Electronics and plastics workshops need to strip thin organic films from circuit boards, chip packages and moulded parts before bonding, coating or printing. Solvents leave residue, and bench-top plasma cleaners hold too little. These users need a floor-standing vacuum plasma cleaner that one operator can load from the front, batch after batch, through a full shift.

The parts lie flat and both gas and glow must reach them. The operator must see the glow from the front. Whatever holds the parts must come out by hand for washing. The machine is moved between work cells now and then, over a level floor, and must then stand firm. Opening any cover must cut off the radio-frequency power. Recipes are already qualified at 13.56 MHz, with oxygen, argon and CF4.

It is a middle-priced machine: cost matters, but not above vacuum reliability and easy service.

| Item | Target or limit |
|---|---|
| Volume | 60 a year |
| Tray area in one batch | at least 1.75 m² |
| Largest part | 400 x 500 mm, 30 mm high |
| Weight of parts in one batch | 12 kg |
| Pump-down, empty and clean, to 10 Pa | within 200 s |
| Radio-frequency power | at least 500 W |
| Process gas | two at once, 250 sccm each |
| View of the glow | at least 100 mm across |
| Floor space, doors shut, lines not connected | 1150 wide x 1250 deep |
| Height with signal light | 2.4 m |
| Mass | 450 kg |
| Room temperature | 15 to 35 °C |
| Electrical supply | 400 V, three phases, neutral and earth, fused at 16 A |
| Gas supply | 6 mm tube, 3 bar |
| Compressed air | 8 mm tube, 5 bar |
| Exhaust duct | KF25 flange |

# The design

## What the brief loads

The atmosphere is the main load. On a door sealed along a 536 mm square it presses with 0.536² m² x 101 kPa = 29 kN. The other cases are small: 12 kg of parts, a hand on a door, and some 200 kg of loaded chamber on the frame. As solid plates on simple edges the door sees 13 MPa and the longest wall 17, where welded 5083 yields at 125; the chamber's welds are still to be worked out.

## Getting 1.75 m² into the floor space

One flat level would need more area than the whole 1.44 m² of floor allowed, so the parts must be stacked. A tray of 444 x 560 takes the largest board.

| Choice | Result | Verdict |
|---|---|---|
| Seven levels | 1.74 m² | just short |
| Eight levels | 1.99 m² | chosen |
| Pump beside the chamber | 1000 + 240 = 1240 mm wide | over 1150 |
| Pump under the chamber | 1000 mm cabinet | chosen |
| 18 mm stainless chamber, as stiff as 25 mm aluminium | about 250 kg of plate | 134 kg heavier, breaks the mass limit |
| 25 mm aluminium chamber | about 116 kg of plate | chosen |
| 25 m³/h pump | 222 s at full speed | too slow |
| 40 m³/h pump | 139 s at full speed | chosen |

The chamber is 500 x 500 x 670 inside, or 167.5 L. Electrics stand on its left, gas on its right, the matching unit on its back wall, and generator and pump below. Each can then be reached through the cabinet door on its own side.

## Shelves that are also electrodes

Nine perforated shelves at a pitch of 56 enclose eight trays. Alternate shelves are live: four live, five earthed, so every tray lies in a glow. The front and rear lips hang 16 mm and the tray rim stands 6 mm, which leaves 56 - 16 - 6 = 34 mm clear.

PTFE combs on the side walls carry the shelves and hold their edges 15 mm from earthed metal. A pin at the rear of each shelf plugs into a spring socket on one of two bus bars. Pulling the shelf out therefore disconnects it, with no tools.

## A door that seats itself

The seal is a 7 mm cord in a groove 5.6 mm deep, squeezed by 20% when metal meets metal. That is only 1.4 mm of travel. A plain hinge set slightly wrong would prop one edge open or leave it loose. Each hinge therefore has a link with a second pin, and the door can tilt 1.2° each way to lie flat. The latch only brings the cord into contact; the vacuum does the rest.

The door weighs about 28 kg. With its middle 324 mm from the pins and the hinges 328 mm apart, each hinge takes 275 N x 324 / 328, about 270 N sideways. Thrust bearings carry the weight. It opens 105° and then stands about 50 mm clear of the shelves' path.

A solid 25 mm plate supported at the seal sags 0.34 mm (0.00406 q a⁴ / D). The window opening adds to that. The quartz window is 12 mm thick: 1.19 x 0.101 x 70.5² / 12² gives 4.1 MPa, where quartz glass is usually allowed about 7. CF4 plasma would thin it under that load until it could break in front of the operator. A sapphire pane, 150 mm across and 2 mm thick, therefore lies on the door's inner face and keeps the plasma off it. A ring with a 125 mm opening holds the pane by three screws, so it can be replaced. A slot of 3 x 1 in the door lets the air behind the pane out and in, so the pane carries almost no pressure.

## Keeping the pump's speed at 10 Pa

The line is about 590 mm long. At 10 Pa a 40 mm bore passes some 59 L/s in laminar flow (135 d⁴ p / L, in cm and mbar), against the pump's 11 L/s. A KF25 line, 24 mm bore, would pass under 8 L/s and throttle the pump, so the line is KF40.

A spring shuts the isolation valve if air or power fails. To hold it open takes 252 N of spring and about 140 N of atmosphere on the bellows, some 410 N with the bellows' own stiffness. The cylinder gives 1144 mm² x 0.5 MPa = 572 N. Oxygen rules out mineral oil, so the pump runs on PFPE oil.

## Bringing power in, and cutting it

At 600 W and 50 ohm the input stands at 173 V. A shunt capacitor of 1500 pF has 7.8 ohm at 13.56 MHz and so draws 22 A. That current runs in the skin of the metal, hence wide silver-plated copper straps. Two stepper motors tune the capacitors.

All four cabinet doors and the emergency stop act through a safety relay on two contactors in series. The vacuum switch feeds the generator's own interlock, so a vented chamber gets no power whatever the controller does.

## Frame

Tubes of 40 x 40 x 1.5 form two portals with two bearers under the chamber. With 200 kg on four feet, a bearer sees 90 N m at the rear foot, about 50 MPa at the drilled section. The front beam sees 144 N m and as much stress; S235 yields at 235 MPa. Four levelling casters rated at 250 kg each carry the machine.

## Pieces and how they are made

Sixty machines a year don't repay moulds or press tools, so the shapes suit laser, brake, mill and lathe.

| Pieces | Material | Process and what it asks |
|---|---|---|
| Frame | S235 | sawn, drilled, welded |
| Skin, cabinet doors | DC01, 1 mm | laser or turret, bent; relieved corners |
| Chamber plates | 5083 | milled, welded; seal face keeps stock and is finished after welding |
| Chamber door | 6061-T6 | milled from both faces, drilled and tapped in the top edge; the dovetail needs an entry hole for the cutter |
| Shelves, trays | 5052-H32 | punched, bent |
| Combs; feedthrough insulator | PTFE | milled; turned |
| Bus bars; feed rod, pane ring | 6061-T6 | milled; turned |
| Window | quartz glass | cut, ground |
| Hinges; pins | 6061-T6; 17-4PH | milled, hard anodised; turned, ground |
| Valve body; poppet, bonnet | 6061-T6; 316L | milled; poppet turned, then milled, bonnet milled |
| Matching straps | copper | laser cut, bent where needed, silver plated |
| Gas tubes | 316L | bent, electropolished |

Pump, generator, capacitors, flow controllers, gauges, sapphire pane, controls, locks, casters and fans are bought.

## Order of assembly

1. Weld and coat the cabinet; fit the casters.
2. Weld, finish and clean the chamber; fit combs, bars, feedthrough and matching unit.
3. Slide it in from the rear. The panel brackets leave 640 mm for its 630 mm flange.
4. Fit pump, valve and line, then gas panel, generator and electrical panel.
5. Slide in shelves and trays, hang the chamber door and set its float and latch.
6. Hang the cabinet doors; test earthing, interlocks, leaks and glow.

## Check against the brief

| Target | Verdict |
|---|---|
| 60 a year | suited: no piece needs a mould or press tool of its own |
| Tray area 1.75 m² | met: 1.99 m² |
| Part 400 x 500 x 30 | met: 442 x 558 inside the rims, 34 clear |
| 12 kg of parts | to be tested at 1.5 kg a level; if the two lips alone carried shelf, tray and load (32 N) they would sag about 0.4 mm |
| 10 Pa in 200 s | to be tested: 139 s at full pump speed, up to 186 s with line losses; outgassing adds to it |
| 500 W | met at the generator, 600 W; loss in the matching unit to be tested |
| Two gases, 250 sccm | met: both controllers are multi-gas, with a range of 300 in CF4 and more in oxygen or argon; one for 300 in nitrogen would pass only 0.42 x 300 = 126 of CF4 |
| View 100 mm | met: 125, through the sapphire pane's ring too, but three shelf lips cross it |
| Floor 1150 x 1250 | met: 1037 x 1103 over elbow, locks, latch and exhaust flange |
| Height 2.4 m | met: 2095 mm |
| Mass 450 kg | to be weighed: budget 350 kg, but my estimates for the pieces add up to 388 |
| 15 to 35 °C | not shown: all 2.4 kW drawn, in 320 m³/h of air, would give a 22 K rise, to 57 °C; the devices' limits must be checked against that before the test |
| Supply, 16 A | met: 7.4 A in the most loaded phase |
| Gas, air, exhaust connections | met: 6 mm, 8 mm, KF25 |
| Oxygen, argon, CF4 | suited to oxygen and argon; not to CF4 until the sapphire pane is tested, since CF4 plasma slowly etches any quartz that it reaches; its toxic exhaust needs a scrubber, and the buyer must be asked whether the duct has one |
| Gas and glow at the parts | to be tested: two 1 mm jets a level, each tray between a live and an earthed shelf |
| Full shift | not shown: the valve bellows' life and the chamber's heat must be worked out |
| Washing | met: trays and shelves slide right out by hand |
| Power off when a cover opens | to be tested: switches on all four cabinet doors, and the vacuum switch on the chamber |
| Moved, then stands firm | to be tested: four casters with screw-down feet |
| Middle price | not costed; to be priced before release |

Two of the open points need explaining. The open poppet still covers the upper half of the valve's side port. The remaining 630 mm² passes about 73 L/s as an aperture, which with the line in series leaves the pump 8.3 L/s at 10 Pa. At that speed throughout, pump-down would take 186 s before outgassing; if the test passes 200 s, the valve needs a longer stroke. The mass estimate is 11% over my own budget, with half of it in chamber and pump line; pieces must be lightened or the budget raised.

design.py (build123d, millimetres) builds the pieces and their assembly, and ends with product, the parts list, where each made piece names the folder of its shop programs. Its other words: bodies: what moves as one, the first standing still; joins: how the copies of a body hold; joints: a tree, each at 0 in the pose drawn; stops: copies that meet at the end of a range; couples: gears, screws, belts and cables; springs: their two ends; order: each copy with the way it comes from, and how far; show: about six seconds of the product at work; carries: the load of its use; yearly: how many are made in a year; spec: the ratings, loads, sizes and flows of such a product; drives: what moves each axis; tools: tool points with their payload; unit: two parts of one bought reducer or screw; harnesses: wires and cables with their ends, holds and runs, cut to length. Part 1 of 6:

FILE: design.py
"""Floor-standing vacuum plasma cleaner: 168 L chamber, eight levels, 600 W at 13.56 MHz.

x = 0 is the middle of the front, y = 0 the front skin, z = 0 the floor.
What sits on a panel is drawn with x to the right, y up and z out of that panel.
Chamber and chamber door are drawn about the middle of the mouth, the matching unit about the middle of the back wall's outer face.
"""

import math
from functools import cache

from build123d import *


# ---------------------------------------------------------------- sizes

# Cabinet, square in plan
WIDTH, HEIGHT = 1000, 1720
HALF = WIDTH / 2
SKIN = 1
FOLD = 2 * SKIN  # outside radius of a fold
CORNER, CORNER_R = 150, 24  # the corners' reach along each side, and their inside radius
OPENING = HALF - CORNER  # half the width of a service door's opening
SKIRT_Z, SILL_Z, HEADER_Z = 95, 110, 1680
REBATE, LIP = 22, 25  # depth of a jamb, and width of the lip that the cams go behind
JAMB_LAP, LINTEL_LAP, FOAM_IN = 18, 20, 4
PANEL_HOLE = {10: 10.2, 12: 12.3, 16: 16.3, 22: 22.3, 25: 25.3, 32: 32.3}  # by the thread that passes; 22 to IEC 60947-5-1

# Casters
CASTER_IN, CASTER_H, CASTER_TRAIL, WHEEL_D = 88, 101, 55, 50
CASTER_TOP, CASTER_HOLES, CASTER_PLATE_T, FOOT_LIFT = 4, 70, 10, 10
CASTER_PLATE, CASTER_PLATE_OUT = (130, 100), 15  # it reaches out under the base rail

# Frame
TUBE, TUBE_WALL, TUBE_R = 40, 1.5, 3
KEY_HOLE = 19  # lets a flanged screw through the lower wall
BUSH_ROOM, BEARER_HOLE = 11, 10  # the bearers' holes are wide, to set the chamber in the skin's opening
POST_X, POST_Y = HALF - SKIN - TUBE / 2, 125
BASE_Z = CASTER_H + CASTER_PLATE_T
FLOOR_Z = BASE_Z + TUBE + SKIN
RAIL_L, BEAM_L = 948, 2 * POST_X - TUBE
POST_L = HEIGHT - SKIN - BASE_Z - TUBE
BEARER_X, BEARER_L = 230, WIDTH - 2 * POST_Y - TUBE
BEARER_OUT = BEARER_X + TUBE / 2
PANEL_X, PANEL_W, PANEL_T, PANEL_SCREW_X = 326, 600, 4, 285  # the two mounting plates beside the chamber, whose flange goes in between their brackets
GAS_Z, GAS_H, ELECTRIC_Z, ELECTRIC_H, BRACKET_T = 1130, 360, 1290, 620, 6
BRACKET_W, PANEL_SCREW_IN = 30, 20
BACKING_T, BACKING_REACH = 3, POST_Y - TUBE / 2 - SKIN  # from the front skin to the top beam
STOP_BACKING_W, STOP_BACKING_TOE, TOWER_BACKING_W = 70, 25, 100

# Cabinet doors
LEAF_T, LEAF_LIFT, LEAF_PLAY = 20, 3, 1  # thickness, gap over the floor, and end play
SERVICE_W, SERVICE_H = 694, 1520
LOWER_W, LOWER_H, LOWER_GAP = 654, 600, 2
SERVICE_Z, LOWER_Z = FLOOR_Z + LEAF_LIFT + SERVICE_H / 2, FLOOR_Z + LEAF_LIFT + LOWER_H / 2
LINTEL_Z, LOWER_OPENING = LOWER_Z + LOWER_H / 2 + LEAF_LIFT + LEAF_PLAY, LOWER_W / 2 + LOWER_GAP
WINDOW_W, WINDOW_H, WINDOW_T, WINDOW_Z = 496, 91, 2, 659
WINDOW_LAP = 8  # the pane is glued on all round its cut-out
PIVOT_IN, PIVOT_DEEP, PIVOT_D, BUSH_D, BUSH_NECK = 25, 10, 6, 9, SKIN + 0.3
BUSH_SHANK, BUSH_BARB = BUSH_D - 0.2, BUSH_D + 0.3  # neck, shank and barb leave room for the coat
PIVOT_NUT_H, PIVOT_SLOT, PIVOT_SLOT_DEEP = 6.5, 2.5, 2
SERVICE_SWING, LOWER_SWING = 142, 139  # the leaf meets its jamb
LOCK_IN, LOCK_W, LOCK_H, LOCK_SPINDLE = 66, 34, 142, 56
SMALL_LOCK_Y = 710
LOUVRE_L, LOUVRE_W, LOUVRE_H = 90, 18, 7
LOUVRE_PITCH, LOUVRE_COUNT, LOUVRE_Z = (140, 50), (4, 9), 425
LOCK_DEEP, CAM_DEEP, CAM_T, CAM_L = 14, REBATE + SKIN, 3, 55
CAM_W, STRAP_W, STRAP_L = 20, 36, 60
INTERLOCK_IN, INTERLOCK_Y = 16, 220  # from the jamb, and over the door's middle

# Controls
CONTROL_Z, CONTROL_PITCH = 1567, 200
LABEL_Z, LABEL_W, LABEL_H, LABEL_T = 1479, 78, 27, 1
HMI_W, HMI_H, HMI_CUT_W, HMI_CUT_H = 204, 150, 192, 138
HMI_CLAMP_X = 75
RECESS_W, RECESS_H, RECESS_DEEP = 149, 119, 55
SWITCH_PLATE, SWITCH_HOLES = 97, 78
TOWER_X, TOWER_Y = 279, 70
SENSOR_X, SENSOR_Z, FLAG_W, FLAG_R, FLAG_FOOT_T, FLAG_SINK = -226, 1470, 22, 10, 7, 4
FLAG_FOOT_W, FLAG_FOOT_L, FLAG_T, FLAG_BACK = 42, 21, 8, -3

# Chamber
AXIS_Z, MOUTH_Y = 1137, -3
ROOM, ROOM_DEEP, WALL = 500, 670, 25
OUTER, BACK_Y = ROOM + 2 * WALL, ROOM_DEEP + WALL
DECK_W = ROOM + WALL  # top and bottom lap half the sides, which leaves a seat for the outside stitches
FLANGE_H, FLANGE_R = 580, 20
FOOT_W, FOOT_L, FOOT_T, FOOT_YS = 50, 60, 20, (203, 603)
BEARER_Z = AXIS_Z - OUTER / 2 - FOOT_T - TUBE / 2
PORT_OUT, PORT_Z, VENT_X = 35, -128, 190
GAUGE_PORTS = [(-100, 560), (100, 560)]
WELD_BEVEL, WELD_LIP, WELD_RELIEF, RELIEF_DEEP = 3, 2, 4, 3
CHAMBER_EARTH = (-220, -200)  # on the back wall

# Chamber door
DOOR, DOOR_T, DOOR_R, DOOR_CHAMFER = 630, 25, 40, 1.5
SEAL_SIDE, SEAL_R, SEAL_CORD, SEAL_DEEP, SEAL_MOUTH = 536, 35, 7, 5.6, 6.2
SEAL_FLANK, SEAL_ENTRY = 60, 13
SEAL_ROOT = SEAL_MOUTH + 2 * SEAL_DEEP / math.tan(math.radians(SEAL_FLANK))
GASKET_SIDE, GASKET_R, GASKET_W, GASKET_T, GASKET_GROOVE_W, GASKET_DEEP = 564, 49, 4, 3, 5, 2  # RF gasket, squeezed by a third
VIEW_D, VIEW_RING_D, VIEW_RING_T, VIEW_PCD, VIEW_SINK = 125, 198, 15, 168, 5
GLASS_D, GLASS_T, GLASS_SINK, CUSHION_T, SCREEN_T = 150, 12, 10, 1, 1
VIEW_SEAL, VIEW_GROOVE_D, VIEW_GROOVE_DEEP, GLASS_BEVEL = 130, 141, 2, 0.5
PANE_T, PANE_RING_D, PANE_RING_T, PANE_VENT_W, PANE_VENT_DEEP = 2, 184, 5, 3, 1  # sapphire pane on the inner face
GLASS_SEAT_D = GLASS_D + 2
CHANNEL, CHANNEL_R, CHANNEL_W, CHANNEL_DEEP, SHOWER_T, JET_D = 398, 8, 10, 5, 2, 1  # gas ring in the inner face
SHOWER_OUT, SHOWER_IN, SHOWER_SCREW_SIDE, SHOWER_SCREW_PITCH = 440, 366, 424, 140
ELBOW_X, ELBOW_LEAN, ELBOW_H, ELBOW_L = 167, 31, 15, 50
ELBOW_SEAT = 24  # where the tube ends inside the tail
SIDE_ELBOW_Y, SIDE_ELBOW_Z, SIDE_ELBOW_LEAN = 80, 910, 38
G14_D, G14_PITCH, G14_DEEP = 13.157, 1.337, 12  # pipe thread G1/4
GAS_TUBE, GAS_BORE = 6, 4

# Link hinges, about the main pin
HINGE_X, HINGE_Y, HINGE_Z, DOOR_SWING = 324, -43, 164, 105
HINGE_H, LUG_H, LUG_L, LINK_T, LINK_PITCH = 100, 16, 76, 18, 56
THRUST_T, LEAF_SCREWS, FLOAT_SCREW_X = 5, (50, HINGE_H - LUG_H), 22
LINK_H = HINGE_H - 2 * LUG_H - 2 * THRUST_T - 0.1  # with end play
HINGE_RISE = MOUTH_Y - DOOR_T - HINGE_Y  # from the pins to the door's face
FORK_FLOOR = LINK_T / 2 + 2
EDGE_SCREW_Y, BRACKET_SCREW_ZS = 14, (-35, 0, 35)  # in the flange's edge
FLOAT, FLOAT_GAP = 1.2, 0.5  # set so that the door's hinge side stays on its seal
PIN_D, PIN_PLAY, PIN_END, JOURNAL_L, HINGE_BUSH_D, HINGE_BUSH_L = 8, 0.04, 9, 94, 10, 12
HEEL_R, BRACKET_R, LEAF_HOLE, LEAF_SINK = 8, 3, 8.5, 7
FORK_H = HINGE_H - 2 * LUG_H

# Latch, about its pivot
LATCH_X, LATCH_Y, LATCH_SWING, LEVER_L, LEVER_H, LEVER_BORE = -303, -64, 50, 111, 16, 8.1
LATCH_RISE = MOUTH_Y - DOOR_T - LATCH_Y
LATCH_HUB, LATCH_FOOT_L, LATCH_FOOT_H, LATCH_HOLES, LEVER_T = 9, 58, 68, (24, 52), 11
LATCH_FOOT_X = LATCH_FOOT_L / 2 - LATCH_HUB
KEEPER_X, KEEPER_H = -41, 38
KEEPER_PIN, KEEPER_SCREW_ZS, KEEPER_HOLE = (-20, 16), (-10, 10), 7  # the wide holes set the latch's pull
LATCH_FOOT_T, LATCH_H, LATCH_SLOT, LATCH_STOP = 6, 36, LEVER_H + 1.4, 14.4
KEEPER_STEP, KEEPER_NOSE, KEEPER_R, LATCH_EDGE_R, HOOK_ROOM = 2, 4, 5, 2, 22
HOOK_POCKET = (31, 23, 3.5, (23.5, 0))  # sides, corner radius and middle
LATCH_PIN_D, KEEPER_PIN_D, DOWEL_PRESS = 8, 6, 0.02

# Electrodes
LEVELS, PITCH = 8, 56
SHELF_W, SHELF_L, SHELF_T, SHELF_LIP, SHELF_Y = 470, 587, 2, 16, 25
TRAY_W, TRAY_L, TRAY_T, TRAY_RIM, TRAY_KG = 444, 560, 1, 6, 2
TAB_X, TAB_W, TAB_L, TAB_Y = 90, 20, 7, 567  # lanced stops keep the trays off the bus bars
TRAY_Y = TAB_Y - (SHELF_T + TRAY_L) / 2
SHELF_HOLE, SHELF_HOLE_PITCH, SHELF_HOLES = 16, 30, (14, 17)  # square, and in line through tray and electrode
SHELF_ZS = [(k - LEVELS / 2) * PITCH + (SHELF_LIP - TRAY_RIM) / 2 for k in range(LEVELS + 1)]  # top faces
GAP_ZS = [(k + 0.5 - LEVELS / 2) * PITCH for k in range(LEVELS)]
COMB_T, COMB_W, COMB_L, COMB_YS, MOUNT_Z = 25, 20, 490, (70, 320, 570), 140
COMB_SLOT, COMB_ROOT, COMB_LEAD, COMB_SEAT = SHELF_T + 0.5, (ROOM - SHELF_W) / 2 - 1, 2, 15
COMB_ZS = [z - SHELF_T + COMB_SLOT / 2 for z in SHELF_ZS]
BUS_X, BUS_W, BUS_T, STANDOFF_L, PIN_DROP = 120, 25, 12, 30, 10.5
BUS_CHAMFER, SOCKET_D, SOCKET_PITCH = 1, 10, 1
BUS_Y = ROOM_DEEP - STANDOFF_L - BUS_T
PIN_FLATS, PIN_HEX, PIN_STUD = 8, BUS_Y - SHELF_Y - SHELF_L - 3, 7  # the hexagon stops on the socket
BAFFLE, BAFFLE_T, BAFFLE_X = 150, 2, 55
FEED_Z, FEED_BORE, FEED_PCD, FEED_FLANGE_T, FEED_RING_T, FEED_OUT = 80, 30, 70, 12, 17, 40
FEED_WALL_SEAL, FEED_ROD_SEAL, FEED_TAP, FEED_ROD_HOLE = 38, 16, 11, 12.2
FEED_SHIM = 1  # DIN 988, picked to suit the wall's thickness, so that the live bar draws the rod's collar home on the insulator
LIVE_BAR, RETURN_BAR = (SHELF_ZS[1::2], (-MOUNT_Z, FEED_Z, MOUNT_Z)), (SHELF_ZS[::2], (-MOUNT_Z, MOUNT_Z))  # shelves and screws
FACE_CORD, FACE_GROOVE_W, FACE_GROOVE_DEEP = 3, 4, 2.25  # vacuum face seals, squeezed by a quarter

# Matching unit
MATCH_X0, MATCH_X1, MATCH_Z0, MATCH_Z1, MATCH_DEEP, MATCH_T, COVER_T = -220, 250, 20, 290, 130, 2, 1
MATCH_LIP, FEED_WINDOW, COVER_GAP = 22, 88, 0.5
COVER_VENT, COVER_VENT_PITCH, COVER_VENT_COUNT, COVER_VENT_MIDDLE = (4, 30), (12, 40), (16, 2), (-50, 68)
CAP_Y, TUNE_Z, LOAD_Z, JACK_Z, JACK_IN = 72, 155, 232, 185, 26
CAP_X, LOAD_L, TUNE_L, CAP_SCREW, CAP_TURNS = 8, 140, 115, 18, 10  # CAP_X: the shaft ends' faces
INPUT_X, MOTOR_X, COUPLING_X, COUPLING_L = CAP_X - LOAD_L, 80, 18, 52
COIL_X, COIL_R, COIL_PITCH, COIL_TURNS, COIL_TUBE, COIL_WALL, COIL_LEGS = -66, 27, 14, 6, 6, 1, (35, 70)
COUPLING_D, LINK_D, CAP_SPACER_D = 22, 10, 25
COUPLING_SEATS, COUPLING_SCREW, LINK_TAP = ((6, 12), (5, 16)), 6, 10  # seats: bore and depth
CHASSIS_SCREWS = [(x, z) for x in (-190, 220) for z in (45, 260)]
MATCH_STANDOFFS = [(-160, 150), (-160, 235)]
EARTH_STRAP_SCREWS = [(28, LOAD_Z - 17), (28, LOAD_Z + 17)]
MOTOR_BRACKET_SCREWS = [(62, 60), (62, 194)]
COVER_SCREWS = [(x, z) for x in (MATCH_X0 + 12, MATCH_X1 - 12) for z in (45, 155, 265)]
BOARD_X, BOARD_Z, BOARD_W, BOARD_H, BOARD_R, BOARD_Y, BOARD_T = 180, 140, 80, 120, 2, 12, 1.6
GLAND_Z, STEPPER_HOLES = 106, 31

# Vacuum line
KF = {16: (30, 17.2, 20, 16), 25: (40, 26.2, 28, 24), 40: (55, 41.2, 44.5, 40)}  # ISO 2861: outside, recess, tube, bore
KF_GAP, KF_CORD, CLAMP_SCREWS, CLAMP_LUG = 3.9, 5, {16: 54, 40: 80}, 8
PORT_HOLE, SPIGOT_PLAY = {16: 19, 40: 43.5}, 0.1
VALVE_A, VALVE_W, VALVE_STUB, SEAT_Z, VALVE_TOP, BONNET_T, POPPET_T, STROKE = 65, 76, 30, 40, 105, 16, 8, 25
CYLINDER_STROKE = 30  # longer than the lift, so that the poppet meets its seat before the piston meets its cover
BONNET_HOLES, CYLINDER_HOLES, CYLINDER_L, ROD_OUT = 62, 38, 45 + CYLINDER_STROKE, 32
VALVE_BORE, BONNET_SEAL, SPRING_BORE, VALVE_TAP, CYLINDER_TAP = 60, 64, 32, 10.5, 8.5
POPPET_RING, POPPET_CORD, POPPET_ROOT, POPPET_DEEP, POPPET_ENTRY = 41, 3.5, 6.2, 2.7, 6.5  # a dovetail holds the ring against the rush of air
POPPET_SEAL_R, POPPET_MOUTH = (POPPET_RING + POPPET_CORD) / 2, POPPET_ROOT - 2 * POPPET_DEEP / math.tan(math.radians(SEAL_FLANK))
VALVE_LOW, POPPET_STEM = VALVE_A - VALVE_W / 2, VALVE_TOP + BONNET_T - ROD_OUT - SEAT_Z
BELLOWS_D, BELLOWS_BORE, BELLOWS_L, BELLOWS_FREE, BELLOWS_FOLDS, BELLOWS_PLY = 48, 36, VALVE_TOP - SEAT_Z - POPPET_T, 60, 45, 0.1
POPPET_D, STEM_D, WELD_LAND = 54, 22, 1.5  # each end of the bellows is edge welded to a raised land of its own diameter
SPRING_D, SPRING_WIRE, SPRING_COILS, SPRING_FREE, BREATHER_D = 30, 3, 9, 102, 3
TEE_A, TEE_BRANCH, VENT_STROKE = 65, 50, 3
PUMP_H, PUMP_INLET, PUMP_EXHAUST, PUMP_FEET, PUMP_FOOT_T, BUFFER_H = 370, -245, -110, (340, 206), 12, 30
LINE_Y = MOUTH_Y + BACK_Y + PORT_OUT + KF_GAP + VALVE_A
VALVE_Z = AXIS_Z + PORT_Z - VALVE_A
TEE_Z = VALVE_Z - KF_GAP - TEE_A
PUMP_Y, PUMP_Z = LINE_Y + PUMP_INLET, FLOOR_Z + BUFFER_H
DRIP_TRAY, DRIP_TRAY_Y = (220, 180, 20), PUMP_Y + 300
HOSE_Z = PUMP_Z + PUMP_H + KF_GAP
HOSE_L = TEE_Z - TEE_A - KF_GAP - HOSE_Z
FILTER_Y, EXHAUST_Z = PUMP_Y - PUMP_EXHAUST, 700
EXHAUST_NECK, EXHAUST_OUT, EXHAUST_BORE, EXHAUST_THREAD, EXHAUST_THREAD_L = 26, 30, 21, (32, 1.5), 12

# Gas, air and services
SERVICE_X, AIR_Z, MAINS_Z = 420, 1050, BEARER_Z  # connections on the right rear corner, which no door swings over
GAS_AXIS, MFC_X, STICK_YS, STICK_PITCH, GAS_SOCKET = 12.7, 20, (110, 30), 107.7, 30
GAS_TEE_X, GAS_TEE_Y, TEE_SOCKET, GAS_BEND = -175, sum(STICK_YS) / 2, 10, 15
GAS_LINE_X = PANEL_X + PANEL_T + GAS_AXIS
AIR_Y, AIR_XS = AIR_Z - GAS_Z, (190, 20, -140)  # filter regulator, pressure switch, pilot valve
GAS_BAR_X = -260
MFC_HOLES, UNIT_HOLES = [(-34.5, -9), (34.5, 9)], [(-11, -11), (11, 11)]
FANS, FAN_HOLES, FAN_T = [(-200, 760), (200, 760)], 105, 38
GRILLE_R, GRILLE_SLOT, GRILLE_PITCH, GRILLE_SLOTS = 57, 7, 10, 11
RACK_Y, RACK_HOLES, RACK_OPENING, GENERATOR_H = 60, (465, 57.2), 450, 128  # 19 inch rack to IEC 60297, 3 units
GENERATOR_DEEP, CRADLE_T = 380, 2
CRADLE_DEEP, CRADLE_LAP, CRADLE_LIP, CRADLE_LIP_L, RACK_FLANGE_H = 340, 10, 22, 490, 110
CRADLE_NOSE_Z, CRADLE_NOTCH_Y, CRADLE_NOTCH_Z = 70, 100, 125  # the sides are cut back under the front beam
CRADLE_SIDE_VENT, CRADLE_FLOOR_VENT = (190, 150, 15, (205, 45)), (360, 240, 20, (0, CRADLE_DEEP / 2))  # sides, corner radius and middle
GENERATOR_JACK, GENERATOR_INLET, GENERATOR_PORT = (-160, 20), (-160, -35), (-80, 20)
N_D, N_PITCH, N_FROM, N_TO = 15.88, 1.058, 8, 19  # N jack, 5/8-24

# Electrical plate
DIN_YS, DIN_L, DIN_SCREW_XS = (170, -20, -190), 440, (-200, 0, 200)
DUCT_YS, DUCT_X, DUCT_L, RISER_L, DUCT_W, DUCT_H, DUCT_SCREW = (270, 70, -115), 250, 450, 580, 40, 60, 180
EARTH_BAR_X, EARTH_BAR_Y, EARTH_BAR_SCREW, EARTH_BAR_L, EARTH_BAR_W, EARTH_BAR_T = -130, -255, 80, 180, 15, 8
CABLE_BAR_X, CABLE_BAR_Y, CABLE_BAR_SCREW, CABLE_BAR_H, CABLE_BAR_T = 111, -298, 103, 20, 1.5
DIN_H, SLOT_PITCH, TERMINAL_X, TERMINAL_PITCH, END_STOP_W = 7.5, 20, -190, 5.2, 9.5
RAIL_SIZES = {  # width, height, depth, height of the nose, depth of the shoulder, terminals in a row, rows
    "Main breaker": (71.2, 85, 68, 45, 44, 4, 1),
    "Pump breaker": (45, 89, 75, 45, 50, 3, 1),
    "Generator breaker": (35.6, 85, 68, 45, 44, 2, 1),
    "Control breaker": (17.8, 85, 68, 45, 44, 1, 1),
    "Phase relay": (22.5, 90, 68, 45, 44, 3, 1),
    "Contactor": (45, 58, 73, 35, 51, 5, 1),
    "Power supply": (40, 125, 113, 110, 100, 6, 1),
    "PLC": (110, 100, 70, 60, 50, 22, 1),
    "Analogue module": (45, 100, 70, 60, 50, 8, 1),
    "Safety relay": (22.5, 100, 115, 80, 95, 3, 2),
    "Interface relay": (6.2, 90, 76, 60, 50, 1, 2),
    "Terminal": (5, 47.7, 42, 33.4, 31.5, 1, 1),
}
RELAY_PITCH, BRIDGE_W, BRIDGE_H, BRIDGE_PIN, BRIDGE_PIN_L, BRIDGE_GRIP = 6.5, 3, 6, 2, 10, 0.04
BRIDGE_SHAFTS = {"Terminal": (3.5, 42), "Interface relay": (37, 50)}  # to either side of the middle, and the level of their mouths

# Earthing and cable ties
STUD_FLANGE, LUG_T, MOUNT_H, TIE_PITCH = 2, 0.8, 5, 140
DOOR_STUD_IN, DOOR_STUD_UP, FLOOR_STUD_IN, FLOOR_STUD_DEEP, FRAME_STUD_Y = 70, 150, 110, 42, 770

THREAD_PITCH = {3: 0.5, 4: 0.7, 5: 0.8, 6: 1, 8: 1.25, 10: 1.5, 12: 1.75}
TAP_DEEP = {4: 11, 5: 15, 6: 15, 8: 15, 10: 15}  # blind threads in the chamber's plates and door
HINGE_TAP_DEEP, LATCH_TAP_DEEP = 20, 12  # the latch's threads end short of the seal's groove
CLEARANCE = {3: 3.4, 4: 4.5, 5: 5.5, 6: 6.6, 8: 9}  # ISO 273, medium
COUNTERBORE = {4: 8, 5: 9.5, 8: 13.5}
RELIEF = {4: (3, 1.5), 8: (6.2, 2), 32: (30, 2.5)}  # diameter and width of the undercut behind a turned thread
CUT = Mode.SUBTRACT


# ---------------------------------------------------------------- features
# Each works on the part being built. Places and outlines across an axis are (y, z) for X, (x, z) for Y and (x, y) for Z.


def across(axis, level):
    return {"X": Plane.YZ.offset(level), "Y": Plane.XZ.offset(-level), "Z": Plane.XY.offset(level)}[axis]


def prism(sketch, axis, start, end, mode=Mode.ADD):
    extrude(across(axis, min(start, end)) * sketch, amount=abs(end - start), dir=getattr(Axis, axis).direction, mode=mode)


def block(x0, x1, y0, y1, z0, z1, mode=Mode.ADD):
    with Locations(((x0 + x1) / 2, (y0 + y1) / 2, (z0 + z1) / 2)):
        Box(abs(x1 - x0), abs(y1 - y0), abs(z1 - z0), mode=mode)


def circles(d, *places):
    with BuildSketch() as sketch:
        with Locations(*(places or [(0, 0)])):
            Circle(d / 2)
    return sketch.sketch


def oblongs(w, h, r=0, *places):
    with BuildSketch() as sketch:
        with Locations(*(places or [(0, 0)])):
            if r:
                RectangleRounded(w, h, r)
            else:
                Rectangle(w, h)
    return sketch.sketch


def square_ring(side, r, wide):
    """A band along a rounded square."""
    with BuildSketch() as sketch:
        RectangleRounded(side + wide, side + wide, r + wide / 2)
        RectangleRounded(side - wide, side - wide, r - wide / 2, mode=CUT)
    return sketch.sketch


def hexagon(flats, place=(0, 0)):
    with BuildSketch() as sketch:
        with Locations(place):
            RegularPolygon(flats / 2, 6, major_radius=False)
    return sketch.sketch


def outline(*corners):
    """A polygon; a third number rounds that corner."""
    with BuildSketch() as sketch:
        Polygon(*[c[:2] for c in corners], align=None)
        for u, v, radius in (c for c in corners if len(c) == 3):
            fillet(sketch.vertices().sort_by_distance((u, v, 0))[0], radius)
    return sketch.sketch


def folded(t, *corners):
    """The section of a bent sheet that lies to the left of the line. The inside radius is t, or a corner's third number."""
    points = [Vector(*c[:2]) for c in corners]
    lefts = [Vector(0, 0, 1).cross(b - a).normalized() for a, b in zip(points, points[1:])]
    near, far = [], []
    for corner, point, a, b in zip(corners, points, [lefts[0], *lefts], [*lefts, lefts[-1]]):
        other, turn = point + (a + b) * (t / (1 + a.dot(b))), a.cross(b).Z
        r = corner[2] if len(corner) == 3 else t
        radii = [(), ()] if abs(turn) < 1e-6 else [(r + t,), (r,)] if turn > 0 else [(r,), (r + t,)]
        near.append((point.X, point.Y, *radii[0]))
        far.append((other.X, other.Y, *radii[1]))
    return outline(*near, *far[::-1])


def rod(d, axis, start, end, *places):
    prism(circles(d, *places), axis, start, end)


def bore(d, axis, start, end, *places):
    prism(circles(d, *places), axis, start, end, CUT)


def core_hole(d, pitch=None):
    return round(d - (pitch or THREAD_PITCH[d]) + 0.01, 1)


def tap(d, axis, start, end, *places):
    """Blind threads; the core holes go two pitches deeper."""
    bore(d, axis, start, end, *places)
    bore(core_hole(d), axis, start, end + math.copysign(2 * THREAD_PITCH[d], end - start), *places)


def ring_groove(inside, wide, axis, start, end, *places):
    prism(circles(inside + 2 * wide, *places) - circles(inside, *places), axis, start, end, CUT)


def face_groove(inside, axis, level, way, *places):
    """The groove of a vacuum face seal, whose O-ring lies on the inner wall."""
    ring_groove(inside, FACE_GROOVE_W, axis, level, level + way * FACE_GROOVE_DEEP, *places)


def undercut(d, shoulder, way):
    """The relief between a shoulder and a thread about z that runs on that way."""
    root, wide = RELIEF[d]
    ring_groove(root, (d - root) / 2, "Z", shoulder, shoulder + way * wide)


def turned(*profile, mode=Mode.ADD):
    """A closed (r, z) profile revolved about z."""
    revolve(Plane.XZ * outline(*profile), Axis.Z, mode=mode)


def pan(w, h, depth, t):
    """A sheet with its outer face on z = 0 and four flanges folded to -z, corner to corner."""
    for axis, span, length in (("Y", w, h), ("X", h, w)):
        prism(folded(t, (span / 2, -depth), (span / 2, 0), (-span / 2, 0), (-span / 2, -depth)), axis, 2.5 * t - length / 2, length / 2 - 2.5 * t)
        ears = oblongs(t, depth - 2.5 * t, 0, *[(s * (span - t) / 2, -(depth + 2.5 * t) / 2) for s in (-1, 1)])
        prism(ears, axis, t + 0.2 - length / 2, length / 2 - t - 0.2)


def tube_along(path, d, inside):
    with BuildSketch() as section:
        Circle(d / 2)
        Circle(inside / 2, mode=CUT)
    sweep(Plane(path @ 0, z_dir=path % 0) * section.sketch, path)


def bent_line(radius, *points):
    """Straight runs joined by square bends."""
    points = [Vector(p) for p in points]
    edges, last = [], points[0]
    for before, corner, after in zip(points, points[1:], points[2:]):
        a, b = (before - corner).normalized() * radius, (after - corner).normalized() * radius
        edges += [Edge.make_line(last, corner + a), Edge.make_tangent_arc(corner + a, -a, corner + b)]
        last = corner + b
    return Wire([*edges, Edge.make_line(last, points[-1])])


def grid(du, dv, nu=2, nv=2, middle=(0, 0)):
    return [(middle[0] + (i - (nu - 1) / 2) * du, middle[1] + (j - (nv - 1) / 2) * dv) for i in range(nu) for j in range(nv)]


def polar(r, degrees, middle=(0, 0)):
    return (middle[0] + r * math.cos(math.radians(degrees)), middle[1] + r * math.sin(math.radians(degrees)))


def bolt_circle(d, count, start=0, middle=(0, 0)):
    return [polar(d / 2, start + 360 * k / count, middle) for k in range(count)]


def facing(way, x=0, y=0, z=0):
    """A place whose z looks that way; on upright faces its y is up."""
    normal = Vector(way)
    return Location(Plane((x, y, z), x_dir=(1, 0, 0) if normal.Z else Vector(0, 0, 1).cross(normal), z_dir=normal))


LEFT, RIGHT, FRONT, REAR, DOWN, UP = (-1, 0, 0), (1, 0, 0), (0, -1, 0), (0, 1, 0), (0, 0, -1), (0, 0, 1)
RAIL_HOLES = grid(0, SERVICE_W - 2 * PIVOT_IN, 1, 2, (HALF - PIVOT_DEEP - POST_X, 0))
BUFFER_HOLES = grid(PUMP_FEET[1], 0, 2, 1)
BEARER_HOLES = [(0, MOUTH_Y + y - HALF) for y in FOOT_YS]
LOUVRES = grid(*LOUVRE_PITCH, *LOUVRE_COUNT, (0, LOUVRE_Z - SERVICE_Z))
STRAP_SCREWS = grid(0, 44, 1, 2)
SHOWER_SCREWS = grid(SHOWER_SCREW_PITCH, SHOWER_SCREW_SIDE, 3, 2) + grid(SHOWER_SCREW_SIDE, 3 * PITCH, 2, 3)
FEED_HOLES = bolt_circle(FEED_PCD, 4, 45)
FEED_SCREWS = [(x - BUS_X, z + FEED_Z) for x, z in FEED_HOLES]
FLAG_SCREWS = [(-14, -17), (14, -17)]
HINGE_TAPS = [(EDGE_SCREW_Y, s * HINGE_Z + z) for s in (-1, 1) for z in BRACKET_SCREW_ZS]
KEEPER_TAPS = [(EDGE_SCREW_Y, z) for z in KEEPER_SCREW_ZS]
COMB_TAPS = [(y, s * MOUNT_Z) for y in COMB_YS for s in (-1, 1)]
EYE_TAPS = grid(400, 480, middle=(0, 360))
INNER_TAPS = grid(2 * BUS_X, 2 * MOUNT_Z) + grid(2 * BAFFLE_X, 0, 2, 1, (0, PORT_Z))
BACK_TAPS = {5: FEED_SCREWS + EARTH_STRAP_SCREWS + MOTOR_BRACKET_SCREWS, 6: CHASSIS_SCREWS + MATCH_STANDOFFS + [CHAMBER_EARTH]}
VIEW_SCREWS = bolt_circle(VIEW_PCD, 6)
PANE_SCREWS = bolt_circle(VIEW_PCD, 3, 30)  # between the outer ring's screws
LEAF_TAPS = [p for s in (-1, 1) for p in grid(*LEAF_SCREWS, middle=(HINGE_X - LINK_PITCH, s * HINGE_Z))]
LATCH_SCREWS = grid(*LATCH_HOLES, middle=(LATCH_FOOT_X, 0))
LATCH_TAPS = [(LATCH_X + x, z) for x, z in LATCH_SCREWS]
DOOR_TAPS = [(5, TAP_DEEP[5], VIEW_SCREWS), (6, LATCH_TAP_DEEP, LATCH_TAPS), (8, TAP_DEEP[8], LEAF_TAPS)]
FLOAT_SCREWS = grid(2 * FLOAT_SCREW_X, 0, 2, 1, (-LINK_PITCH, 0))
JETS = [(s * CHANNEL / 2, z) for s in (-1, 1) for z in GAP_ZS]
TRAY_STOPS = grid(2 * TAB_X, 0, 2, 1, (0, TAB_Y - TAB_L / 2))
BOARD_HOLES = grid(BOARD_W - 10, BOARD_H - 10)


def panel_screws(height):
    return grid(2 * PANEL_SCREW_X, height - 2 * PANEL_SCREW_IN)


def gas_plate_screws():
    units = [(MFC_X + s * STICK_PITCH, y) for y in STICK_YS for s in (-1, 1)] + [(x, AIR_Y) for x in AIR_XS]
    return [(MFC_X + u, y + v) for y in STICK_YS for u, v in MFC_HOLES] + [(x + u, y + v) for x, y in units for u, v in UNIT_HOLES]


DIN_SCREWS = [(x, y) for y in DIN_YS for x in DIN_SCREW_XS]
DUCT_SCREWS = [(s * DUCT_SCREW, y) for y in DUCT_YS for s in (-1, 1)] + grid(2 * DUCT_X, 2 * DUCT_SCREW)
EARTH_BAR_SCREWS = grid(2 * EARTH_BAR_SCREW, 0, 2, 1, (EARTH_BAR_X, EARTH_BAR_Y))
EARTH_POINTS = grid(16, 0, 9, 1)
CABLE_BAR_SCREWS = [p for s in (-1, 1) for p in grid(2 * CABLE_BAR_SCREW, 0, 2, 1, (s * CABLE_BAR_X, CABLE_BAR_Y))]
GAS_BAR_SCREWS = grid(0, 2 * CABLE_BAR_SCREW, 1, 2, (GAS_BAR_X, 0))
TIE_SLOTS = grid(13, 0, 13, 1)
HMI_SOCKETS = grid(34, 0, 4, 1, (0, -22))


# ---------------------------------------------------------------- frame


def square_tube(axis, length):
    prism(oblongs(TUBE, TUBE, TUBE_R), axis, -length / 2, length / 2)
    prism(oblongs(TUBE - 2 * TUBE_WALL, TUBE - 2 * TUBE_WALL, TUBE_R - TUBE_WALL), axis, -length / 2, length / 2, CUT)


def make_base_rail():
    with BuildPart() as rail:
        square_tube("Y", RAIL_L)
        bore(BUSH_ROOM, "Z", 0, TUBE, *RAIL_HOLES)
    return rail.part


def make_cross_beam():
    with BuildPart() as beam:
        square_tube("X", BEAM_L)
    return beam.part


def make_pump_beam():
    with BuildPart() as beam:
        square_tube("X", BEAM_L)
        bore(CLEARANCE[8], "Z", 0, TUBE, *BUFFER_HOLES)
        bore(KEY_HOLE, "Z", -TUBE, 0, *BUFFER_HOLES)
    return beam.part


def make_post():
    with BuildPart() as post:
        square_tube("Z", POST_L)
    return post.part


def make_bearer():
    with BuildPart() as bearer:
        square_tube("Y", BEARER_L)
        bore(BEARER_HOLE, "Z", 0, TUBE, *BEARER_HOLES)
        bore(KEY_HOLE, "Z", -TUBE, 0, *BEARER_HOLES)
    return bearer.part


def make_caster_plate():
    with BuildPart() as plate:
        prism(oblongs(*CASTER_PLATE, 8, (CASTER_PLATE_OUT, 0)), "Z", 0, CASTER_PLATE_T)
        bore(8, "Z", 0, CASTER_PLATE_T, *grid(CASTER_HOLES, CASTER_HOLES))
    return plate.part


def make_panel_bracket():
    """Its short leg takes a mounting plate's screw at the origin; its long leg laps a post, and ends short of the jamb."""
    to_post, to_jamb, half = BEARER_L / 2 - PANEL_SCREW_X, HALF - REBATE - FOLD - PANEL_X, BRACKET_W / 2
    with BuildPart() as bracket:
        prism(folded(BRACKET_T, (-half, -BRACKET_T), (to_post, -BRACKET_T), (to_post, to_jamb)), "Y", -half, half)
        bore(6, "Z", -BRACKET_T, 0)
    return bracket.part


def make_stop_backing():
    """Its gusset takes a palm's blow on the emergency stop to the top beam."""
    half, beam, flat = STOP_BACKING_W / 2, HEIGHT - SKIN - TUBE / 2 - CONTROL_Z, TUBE / 2 - TUBE_R
    with BuildPart() as backing:
        prism(folded(BACKING_T, (-half, 0), (half, 0), (half, BACKING_REACH)), "Z", -half, beam + flat)
        prism(outline((STOP_BACKING_TOE, -half), (BACKING_REACH, -half), (BACKING_REACH, beam - flat)), "X", 0, half, CUT)
        bore(PANEL_HOLE[22], "Y", 0, BACKING_T)
    return backing.part


def make_tower_backing():
    """It lies under the roof, and takes a knock on the light tower to the top beam and the front skin."""
    with BuildPart() as backing:
        prism(oblongs(TOWER_BACKING_W, BACKING_REACH, BACKING_T, (0, SKIN + BACKING_REACH / 2 - TOWER_Y)), "Z", -BACKING_T, 0)
        bore(PANEL_HOLE[22], "Z", -BACKING_T, 0)
    return backing.part


def make_generator_cradle():
    t, inner, half = CRADLE_T, RACK_OPENING / 2, RACK_FLANGE_H / 2
    side, floor, top, rear = BEARER_OUT + t, -GENERATOR_H / 2 - t, BEARER_Z + CRADLE_LAP - WINDOW_Z, CRADLE_DEEP + 2 * t
    with BuildPart() as cradle:
        prism(folded(t, (-side, top), (-side, floor), (side, floor), (side, top)), "Y", 2 * t, CRADLE_DEEP)
        prism(outline((0, CRADLE_NOSE_Z), (CRADLE_NOTCH_Y, CRADLE_NOTCH_Z), (CRADLE_NOTCH_Y, top), (0, top)), "X", -side, side, CUT)
        prism(folded(t, (inner, 0), (side, 0), (side, CRADLE_LAP)), "Z", -half, half)  # rack flanges
        prism(folded(t, (-side, CRADLE_LAP), (-side, 0), (-inner, 0)), "Z", -half, half)
        bore(CLEARANCE[6], "Y", 0, t, *grid(*RACK_HOLES))
        prism(oblongs(*CRADLE_SIDE_VENT), "X", -side, side, CUT)
        prism(oblongs(*CRADLE_FLOOR_VENT), "Z", floor, floor + t, CUT)
        prism(folded(t, (CRADLE_DEEP - CRADLE_LAP, floor), (rear, floor), (rear, floor - CRADLE_LIP)), "X", -CRADLE_LIP_L / 2, CRADLE_LIP_L / 2)  # stiffens the rear edge
    return cradle.part


# ---------------------------------------------------------------- skin


def trim_jambs(x0, x1, y0, y1):
    """Jambs run from the floor to the header only."""
    block(x0, x1, y0, y1, SKIRT_Z, FLOOR_Z, CUT)
    block(x0, x1, y0, y1, HEADER_Z, HEIGHT, CUT)


def make_front_shell():
    right = [(HALF, 0, CORNER_R), (HALF, CORNER), (HALF - REBATE, CORNER), (HALF - REBATE, CORNER + LIP)]
    left = [(-c[0], *c[1:]) for c in right[::-1]]
    with BuildPart() as shell:
        prism(folded(SKIN, *left, *right), "Z", SKIRT_Z, HEIGHT)
        trim_jambs(-HALF, HALF, CORNER - FOLD, HALF)
        block(-OPENING, OPENING, 0, SKIN, SKIRT_Z, SILL_Z, CUT)
        block(-LOWER_OPENING, LOWER_OPENING, 0, SKIN, FLOOR_Z, LINTEL_Z, CUT)
        for window in (
            oblongs(DOOR + 2, FLANGE_H + 2, FLANGE_R + 1, (0, AXIS_Z)),
            oblongs(LINK_T + 2, HINGE_H + 2, 0, *grid(0, 2 * HINGE_Z, 1, 2, (HINGE_X, AXIS_Z))),
            oblongs(32, KEEPER_H + 2, 0, (LATCH_X + KEEPER_X + 15, AXIS_Z)),
            oblongs(HMI_CUT_W, HMI_CUT_H, 0, (-CONTROL_PITCH, CONTROL_Z)),
            circles(PANEL_HOLE[22], (0, CONTROL_Z)),
            oblongs(RECESS_W, RECESS_H, 0, (CONTROL_PITCH, CONTROL_Z)),
            circles(PANEL_HOLE[12], (SENSOR_X, SENSOR_Z)),
        ):
            prism(window, "Y", 0, SKIN, CUT)
        bore(13.5, "X", HALF - SKIN, HALF, (SIDE_ELBOW_Y, SIDE_ELBOW_Z))
        bore(PANEL_HOLE[10], "X", -HALF, HALF, (CORNER + INTERLOCK_IN, SERVICE_Z + INTERLOCK_Y))
    return shell.part


def make_left_corner():
    """The left rear corner, about its own edge"""
    with BuildPart() as corner:
        prism(folded(SKIN, (CORNER, -REBATE), (CORNER, 0), (0, 0, CORNER_R), (0, -CORNER), (REBATE, -CORNER)), "Z", SKIRT_Z, HEIGHT)
        trim_jambs(CORNER - FOLD, HALF, -HALF, 0)
        trim_jambs(0, HALF, -HALF, FOLD - CORNER)
    return corner.part


def make_right_corner():
    """The rear corner that takes mains, gas, air and exhaust, about its own edge"""
    x = SERVICE_X - HALF
    with BuildPart() as corner:
        section = folded(SKIN, (-REBATE, -CORNER), (0, -CORNER), (0, 0, CORNER_R), (-CORNER, 0), (-CORNER, -REBATE), (-CORNER - LIP, -REBATE))
        prism(section, "Z", SKIRT_Z, HEIGHT)
        trim_jambs(-HALF, FOLD - CORNER, -HALF, 0)
        trim_jambs(-HALF, 0, -HALF, FOLD - CORNER)
        bore(PANEL_HOLE[12], "Y", -SKIN, 0, *[(x, GAS_Z + y) for y in STICK_YS])
        bore(PANEL_HOLE[16], "Y", -SKIN, 0, (x, AIR_Z))
        bore(PANEL_HOLE[25], "Y", -SKIN, 0, (x, MAINS_Z))
        bore(PANEL_HOLE[32], "Y", -SKIN, 0, (x, EXHAUST_Z))
        bore(PANEL_HOLE[10], "Y", -CAM_DEEP, 0, (-CORNER - INTERLOCK_IN, SERVICE_Z + INTERLOCK_Y))
    return corner.part


def deck(*edge):
    """Floor or roof about the cabinet's middle, top face on z = 0, with that edge folded on the right, rear and left."""
    reach = OPENING + FOLD
    with BuildPart() as side:
        prism(folded(SKIN, *edge, (HALF, 0), (HALF - 10, 0)), "Y", -reach, reach)
    with BuildPart() as sheet:
        prism(oblongs(WIDTH - FOLD, WIDTH - FOLD, CORNER_R), "Z", -SKIN, 0)
        with Locations(*[Rot(0, 0, a) for a in (0, 90, 180)]):
            block(HALF - 3.5, HALF, -reach - 1.5, reach + 1.5, -SKIN, 0, CUT)  # leaves a relief at each end of the fold
            add(side.part)
    return sheet.part


def service_pivots():
    along, out = SERVICE_W / 2 - PIVOT_IN, HALF - PIVOT_DEEP
    return [(-out, along), (out, along), (-along, out)]


def make_floor_pan():
    with BuildPart() as floor:
        add(deck((HALF, SILL_Z - FLOOR_Z)))
        prism(oblongs(TUBE + 3, TUBE + 3, 0, *grid(2 * POST_X, WIDTH - 2 * POST_Y)), "Z", -SKIN, 0, CUT)
        bore(BUSH_D, "Z", -SKIN, 0, *service_pivots(), (LOWER_W / 2 - PIVOT_IN, PIVOT_DEEP - HALF))
        bore(CLEARANCE[8], "Z", -SKIN, 0, *grid(*PUMP_FEET[::-1], middle=(0, PUMP_Y - HALF)))
    return floor.part


def make_roof():
    drop = HEADER_Z - HEIGHT
    with BuildPart() as roof:
        add(deck((HALF - REBATE, drop), (HALF, drop)))
        bore(BUSH_D, "Z", drop, drop + SKIN, *service_pivots())
        bore(PANEL_HOLE[22], "Z", -SKIN, 0, (TOWER_X, TOWER_Y - HALF))
        for x, y in FANS:  # grilles
            bore(CLEARANCE[4], "Z", -SKIN, 0, *grid(FAN_HOLES, FAN_HOLES, middle=(x, y - HALF)))
            for _, v in grid(0, GRILLE_PITCH, 1, GRILLE_SLOTS):
                prism(oblongs(2 * round(math.sqrt(GRILLE_R**2 - v**2)), GRILLE_SLOT, 3, (x, y - HALF + v)), "Z", -SKIN, 0, CUT)
    return roof.part


def make_lower_jamb():
    with BuildPart() as jamb:
        prism(folded(SKIN, (-JAMB_LAP, SKIN), (0, SKIN), (0, REBATE), (LIP, REBATE)), "Z", 0, LINTEL_Z - FLOOR_Z)
        bore(PANEL_HOLE[10], "Y", REBATE, CAM_DEEP, (INTERLOCK_IN, LOWER_Z + INTERLOCK_Y - FLOOR_Z))
    return jamb.part


def make_lintel():
    with BuildPart() as lintel:
        prism(folded(SKIN, (SKIN, LINTEL_LAP), (SKIN, 0), (REBATE, 0)), "X", -LOWER_OPENING, LOWER_OPENING)
        bore(BUSH_D, "Z", 0, SKIN, (LOWER_W / 2 - PIVOT_IN, PIVOT_DEEP))
    return lintel.part


def make_switch_recess():
    with BuildPart() as recess:
        pan(RECESS_W + FOLD, RECESS_H + FOLD, RECESS_DEEP, SKIN)
        bore(14, "Z", -SKIN, 0)
        bore(CLEARANCE[4], "Z", -SKIN, 0, *grid(SWITCH_HOLES, SWITCH_HOLES))
    return recess.part


def make_label_plate():
    with BuildPart() as plate:
        prism(oblongs(LABEL_W, LABEL_H, 1), "Z", 0, LABEL_T)
    return plate.part


# ---------------------------------------------------------------- cabinet doors


def door_leaf(w, h, hand):
    """hand is 1 with the pivots on the right and the lock on the left, -1 the other way round."""
    pan(w, h, LEAF_T, SKIN)
    bore(CLEARANCE[8], "Y", -h / 2, h / 2, (hand * (w / 2 - PIVOT_IN), -PIVOT_DEEP))
    prism(oblongs(LOCK_W - 7.5, LOCK_H - 7.5, 0, (hand * (LOCK_IN - w / 2), 0)), "Z", -SKIN, 0, CUT)


def louvre_hood():  # the turret's louvre has flat flanks
    l, w, h = LOUVRE_L / 2, LOUVRE_W / 2, LOUVRE_H
    with BuildPart() as hood:
        prism(outline((-w, 0), (w, 0), (-w, h)), "X", -l, l)
        for s in (-1, 1):
            split(bisect_by=Plane((s * l, 0, 0), z_dir=(s, 0, 1)), keep=Keep.BOTTOM)
    return hood.part


def service_leaf(hand):
    with BuildPart() as leaf:
        door_leaf(SERVICE_W, SERVICE_H, hand)
        bore(PANEL_HOLE[22], "Z", -SKIN, 0, *grid(0, 2 * SMALL_LOCK_Y, 1, 2, (hand * (LOCK_IN - SERVICE_W / 2), 0)))
    return leaf.part


def louvred_door(hand):
    leaf, hood = service_leaf(hand), louvre_hood()
    with BuildPart() as door:
        add(leaf)
        with Locations(*LOUVRES):
            add(hood)
        with Locations(*[(x, y, -SKIN) for x, y in LOUVRES]):
            add(hood, mode=CUT)
    return door.part


def make_left_door():
    return louvred_door(-1)


def make_service_door():  # right and rear
    return louvred_door(1)


def make_lower_door():
    with BuildPart() as door:
        door_leaf(LOWER_W, LOWER_H, 1)
        prism(oblongs(WINDOW_W - 2 * WINDOW_LAP, WINDOW_H - 2 * WINDOW_LAP, 0, (0, WINDOW_Z - LOWER_Z)), "Z", -SKIN, 0, CUT)
    return door.part


def make_window_pane():
    with BuildPart() as pane:
        prism(oblongs(WINDOW_W, WINDOW_H, 1), "Z", 0, WINDOW_T)
    return pane.part


def make_pivot_bush():  # the flange carries the door; the barb snaps behind the sheet
    inside, r, shank, barb = PIVOT_D / 2, BUSH_D / 2, BUSH_SHANK / 2, -BUSH_NECK
    with BuildPart() as bush:
        turned((inside, LEAF_LIFT), (7, LEAF_LIFT), (7, 0), (shank, 0), (shank, barb), (BUSH_BARB / 2, barb), (BUSH_BARB / 2, barb - 0.5), (r - 0.3, -5), (inside, -5))
    return bush.part


def make_pivot_screw():
    journal, head = (PIVOT_D - 0.1) / 2, 4
    with BuildPart() as screw:
        turned((0, head), (5.5, head), (6, head - 0.5), (6, 0), (4, 0), (4, -PIVOT_NUT_H), (journal, -PIVOT_NUT_H - 1), (journal, -16), (2, -17), (0, -17))
        undercut(8, 0, -1)
        block(-6, 6, -PIVOT_SLOT / 2, PIVOT_SLOT / 2, head - PIVOT_SLOT_DEEP, head, CUT)
    return screw.part


def make_lock_cam():
    half = CAM_W / 2
    with BuildPart() as cam:
        prism(oblongs(CAM_L + half, CAM_W, 6, ((CAM_L - half) / 2, 0)), "Z", -CAM_T, 0)
        prism(oblongs(8.1, 8.1), "Z", -CAM_T, 0, CUT)
    return cam.part


def make_foam_strip(length):
    with BuildPart() as strip:
        block(-3, 3, -length / 2, length / 2, 0, 3)
    return strip.part


def lock_spindle(top):
    rod(11.9, "Z", -CAM_DEEP, top)
    prism(oblongs(8, 8), "Z", -CAM_DEEP - CAM_T + 0.2, -CAM_DEEP)
    bore(5, "Z", -CAM_DEEP - CAM_T, -CAM_DEEP + 8)


def make_flush_lock_housing():
    with BuildPart() as housing:
        prism(oblongs(LOCK_W, LOCK_H, 2), "Z", 0, 3)
        chamfer(housing.edges().group_by(Axis.Z)[-1], 1)
        prism(oblongs(LOCK_W - 8, LOCK_H - 8, 1), "Z", -CAM_DEEP + 0.2, 0)
        block(-LOCK_W, LOCK_W, -LOCK_H, LOCK_SPINDLE - 14, -CAM_DEEP, -LOCK_DEEP, CUT)
        bore(12, "Z", -CAM_DEEP, 3, (0, LOCK_SPINDLE))
        bore(4, "Z", -LOCK_DEEP, -5, *STRAP_SCREWS)
    return housing.part


def make_flush_lock_button():
    with BuildPart() as button:
        prism(oblongs(21, 37, 3, (0, -47)), "Z", 3, 5)
        rod(18, "Z", 5, 6.5, (0, -55))
        block(-0.8, 0.8, -60, -50, 4, 6.5, CUT)  # keyway
    return button.part


def make_flush_lock_handle():
    with BuildPart() as handle:
        prism(oblongs(22, 93, 4, (0, -36.5)), "Z", 3.1, 6.5)
        rod(15, "Z", 6.5, 7.2)
        lock_spindle(3.1)
    return handle.part


def make_lock_strap():  # draws the housing against the leaf
    half = STRAP_W / 2
    with BuildPart() as strap:
        prism(folded(SKIN, (-half, 0), (-half, -LOCK_DEEP), (half, -LOCK_DEEP), (half, 0)), "Y", -STRAP_L / 2, STRAP_L / 2)
        bore(CLEARANCE[4], "Z", -LOCK_DEEP, 0, *STRAP_SCREWS)
    return strap.part


def make_small_lock_body():
    with BuildPart() as body:
        turned((6, 2), (8.5, 2), (8.5, 5), (11, 5), (14, 1.5), (14, 0), (11, 0), (11, -CAM_DEEP + 0.2), (6, -CAM_DEEP + 0.2))
    return body.part


def make_small_lock_insert():
    with BuildPart() as insert:
        rod(16, "Z", 2.05, 5)
        lock_spindle(2.05)
        block(-1, 1, -8, 8, 3, 5, CUT)
    return insert.part


def make_interlock_switch():
    with BuildPart() as switch:
        block(-8, 8, -18, 18, -SKIN - 26, -SKIN)
        rod(10, "Z", -SKIN, 8)
        rod(6, "Z", 8, REBATE - SKIN)
    return switch.part


# ---------------------------------------------------------------- levelling casters, about the swivel axis at the floor


def make_caster_top():
    with BuildPart() as top:
        prism(oblongs(90, 90, 8), "Z", CASTER_H - CASTER_TOP, CASTER_H)
        rod(76, "Z", 81, CASTER_H - CASTER_TOP)  # ball race
        rod(29.9, "Z", 73, 81)
        bore(CLEARANCE[8], "Z", 0, CASTER_H, *grid(CASTER_HOLES, CASTER_HOLES))
    return top.part

def make_caster_body():
    with BuildPart() as body:
        turned((0, 13), (39, 13), (42, 17), (42, 74), (38, 81), (0, 81))
        prism(outline((0, 13), (-34, 13), (-50, 6, 14), (-75, 14, 16), (-64, 56, 30), (-30, 81), (0, 81)), "Y", -23, 23)  # wheel fork
        bore(WHEEL_D + 5, "Y", -14.2, 14.2, (-CASTER_TRAIL, WHEEL_D / 2))
        rod(8, "Y", -24, 24, (-CASTER_TRAIL, WHEEL_D / 2))
        prism(oblongs(53, 28, 2, (0, 56)), "Y", -45, 45, CUT)  # thumbwheel window
        bore(54, "Z", 0, 13 + FOOT_LIFT)
        bore(12.1, "Z", 0, 81)
        bore(30, "Z", 72.5, 81)
    return body.part


def make_caster_wheel():
    with BuildPart() as wheel:
        turned((4.05, -14), (WHEEL_D / 2, -14, 3), (WHEEL_D / 2, 14, 3), (4.05, 14))
    return wheel.part


def make_caster_thumbwheel():
    with BuildPart() as wheel:
        rod(51, "Z", 53, 68)
        bore(7, "Z", 53, 68, *bolt_circle(53, 10))
        rod(24, "Z", 42, 53)
        bore(12.1, "Z", 42, 68)
    return wheel.part


def make_caster_foot():
    with BuildPart() as foot:
        turned((0, 0), (26.5, 0, 2), (26.5, 13, 2), (6, 13), (6, 62), (0, 62))
    return foot.part


# ---------------------------------------------------------------- controls


def make_touch_panel():
    with BuildPart() as panel:
        prism(oblongs(HMI_W, HMI_H, 3), "Z", 0, 6)
        chamfer(panel.edges().group_by(Axis.Z)[-1], 1)
        prism(oblongs(HMI_CUT_W - 1, HMI_CUT_H - 1, 2), "Z", -34, 0)
        prism(oblongs(197, 98), "Z", 4.5, 6, CUT)
        prism(oblongs(16, 10, 0, *HMI_SOCKETS), "Y", -HMI_CUT_H / 2, 8 - HMI_CUT_H / 2, CUT)  # sockets
        prism(oblongs(12, 6, 0, *grid(2 * HMI_CLAMP_X, HMI_CUT_H - 1)), "Z", -18, -12, CUT)  # for the clamps' hooks
    return panel.part


def make_touch_panel_glass():
    with BuildPart() as glass:
        prism(oblongs(197, 98), "Z", 4.5, 6)
        prism(oblongs(157, 86), "Z", 4.5, 6, CUT)
    return glass.part


def make_touch_panel_display():
    with BuildPart() as display:
        prism(oblongs(157, 86), "Z", 4.5, 5.9)
    return display.part


def make_touch_panel_clamp():
    with BuildPart() as clamp:
        block(-8, 8, 0, 11, -20, -10)
        block(-6, 6, -3, 0, -18, -12)
        rod(4, "Z", -28, -SKIN, (0, 6.5))
    return clamp.part


def make_stop_guard():
    with BuildPart() as guard:
        turned((11.2, 0), (36, 0), (42, 30), (39.5, 30), (34, 2), (11.2, 2))
        prism(outline((-40, 31), (-24, 12, 10), (24, 12, 10), (40, 31)), "X", -45, 45, CUT)  # open to the palm at both sides
    return guard.part


def make_stop_body():
    with BuildPart() as body:
        turned((0, -14), (11, -14), (11, 2), (14.75, 2), (14.75, 13), (8, 13), (8, 3), (0, 3))
    return body.part


def make_stop_head():
    with BuildPart() as head:
        turned((0, 8), (7.95, 8), (7.95, 21), (20, 23), (20, 36, 4), (9, 39), (8, 38), (0, 38))
    return head.part


def make_stop_contacts():
    with BuildPart() as contacts:
        prism(oblongs(29.5, 29.5, 2), "Z", -20, -14)
        prism(oblongs(9.7, 38, 0, (-5, 0), (5, 0)), "Z", -47, -20)
    return contacts.part
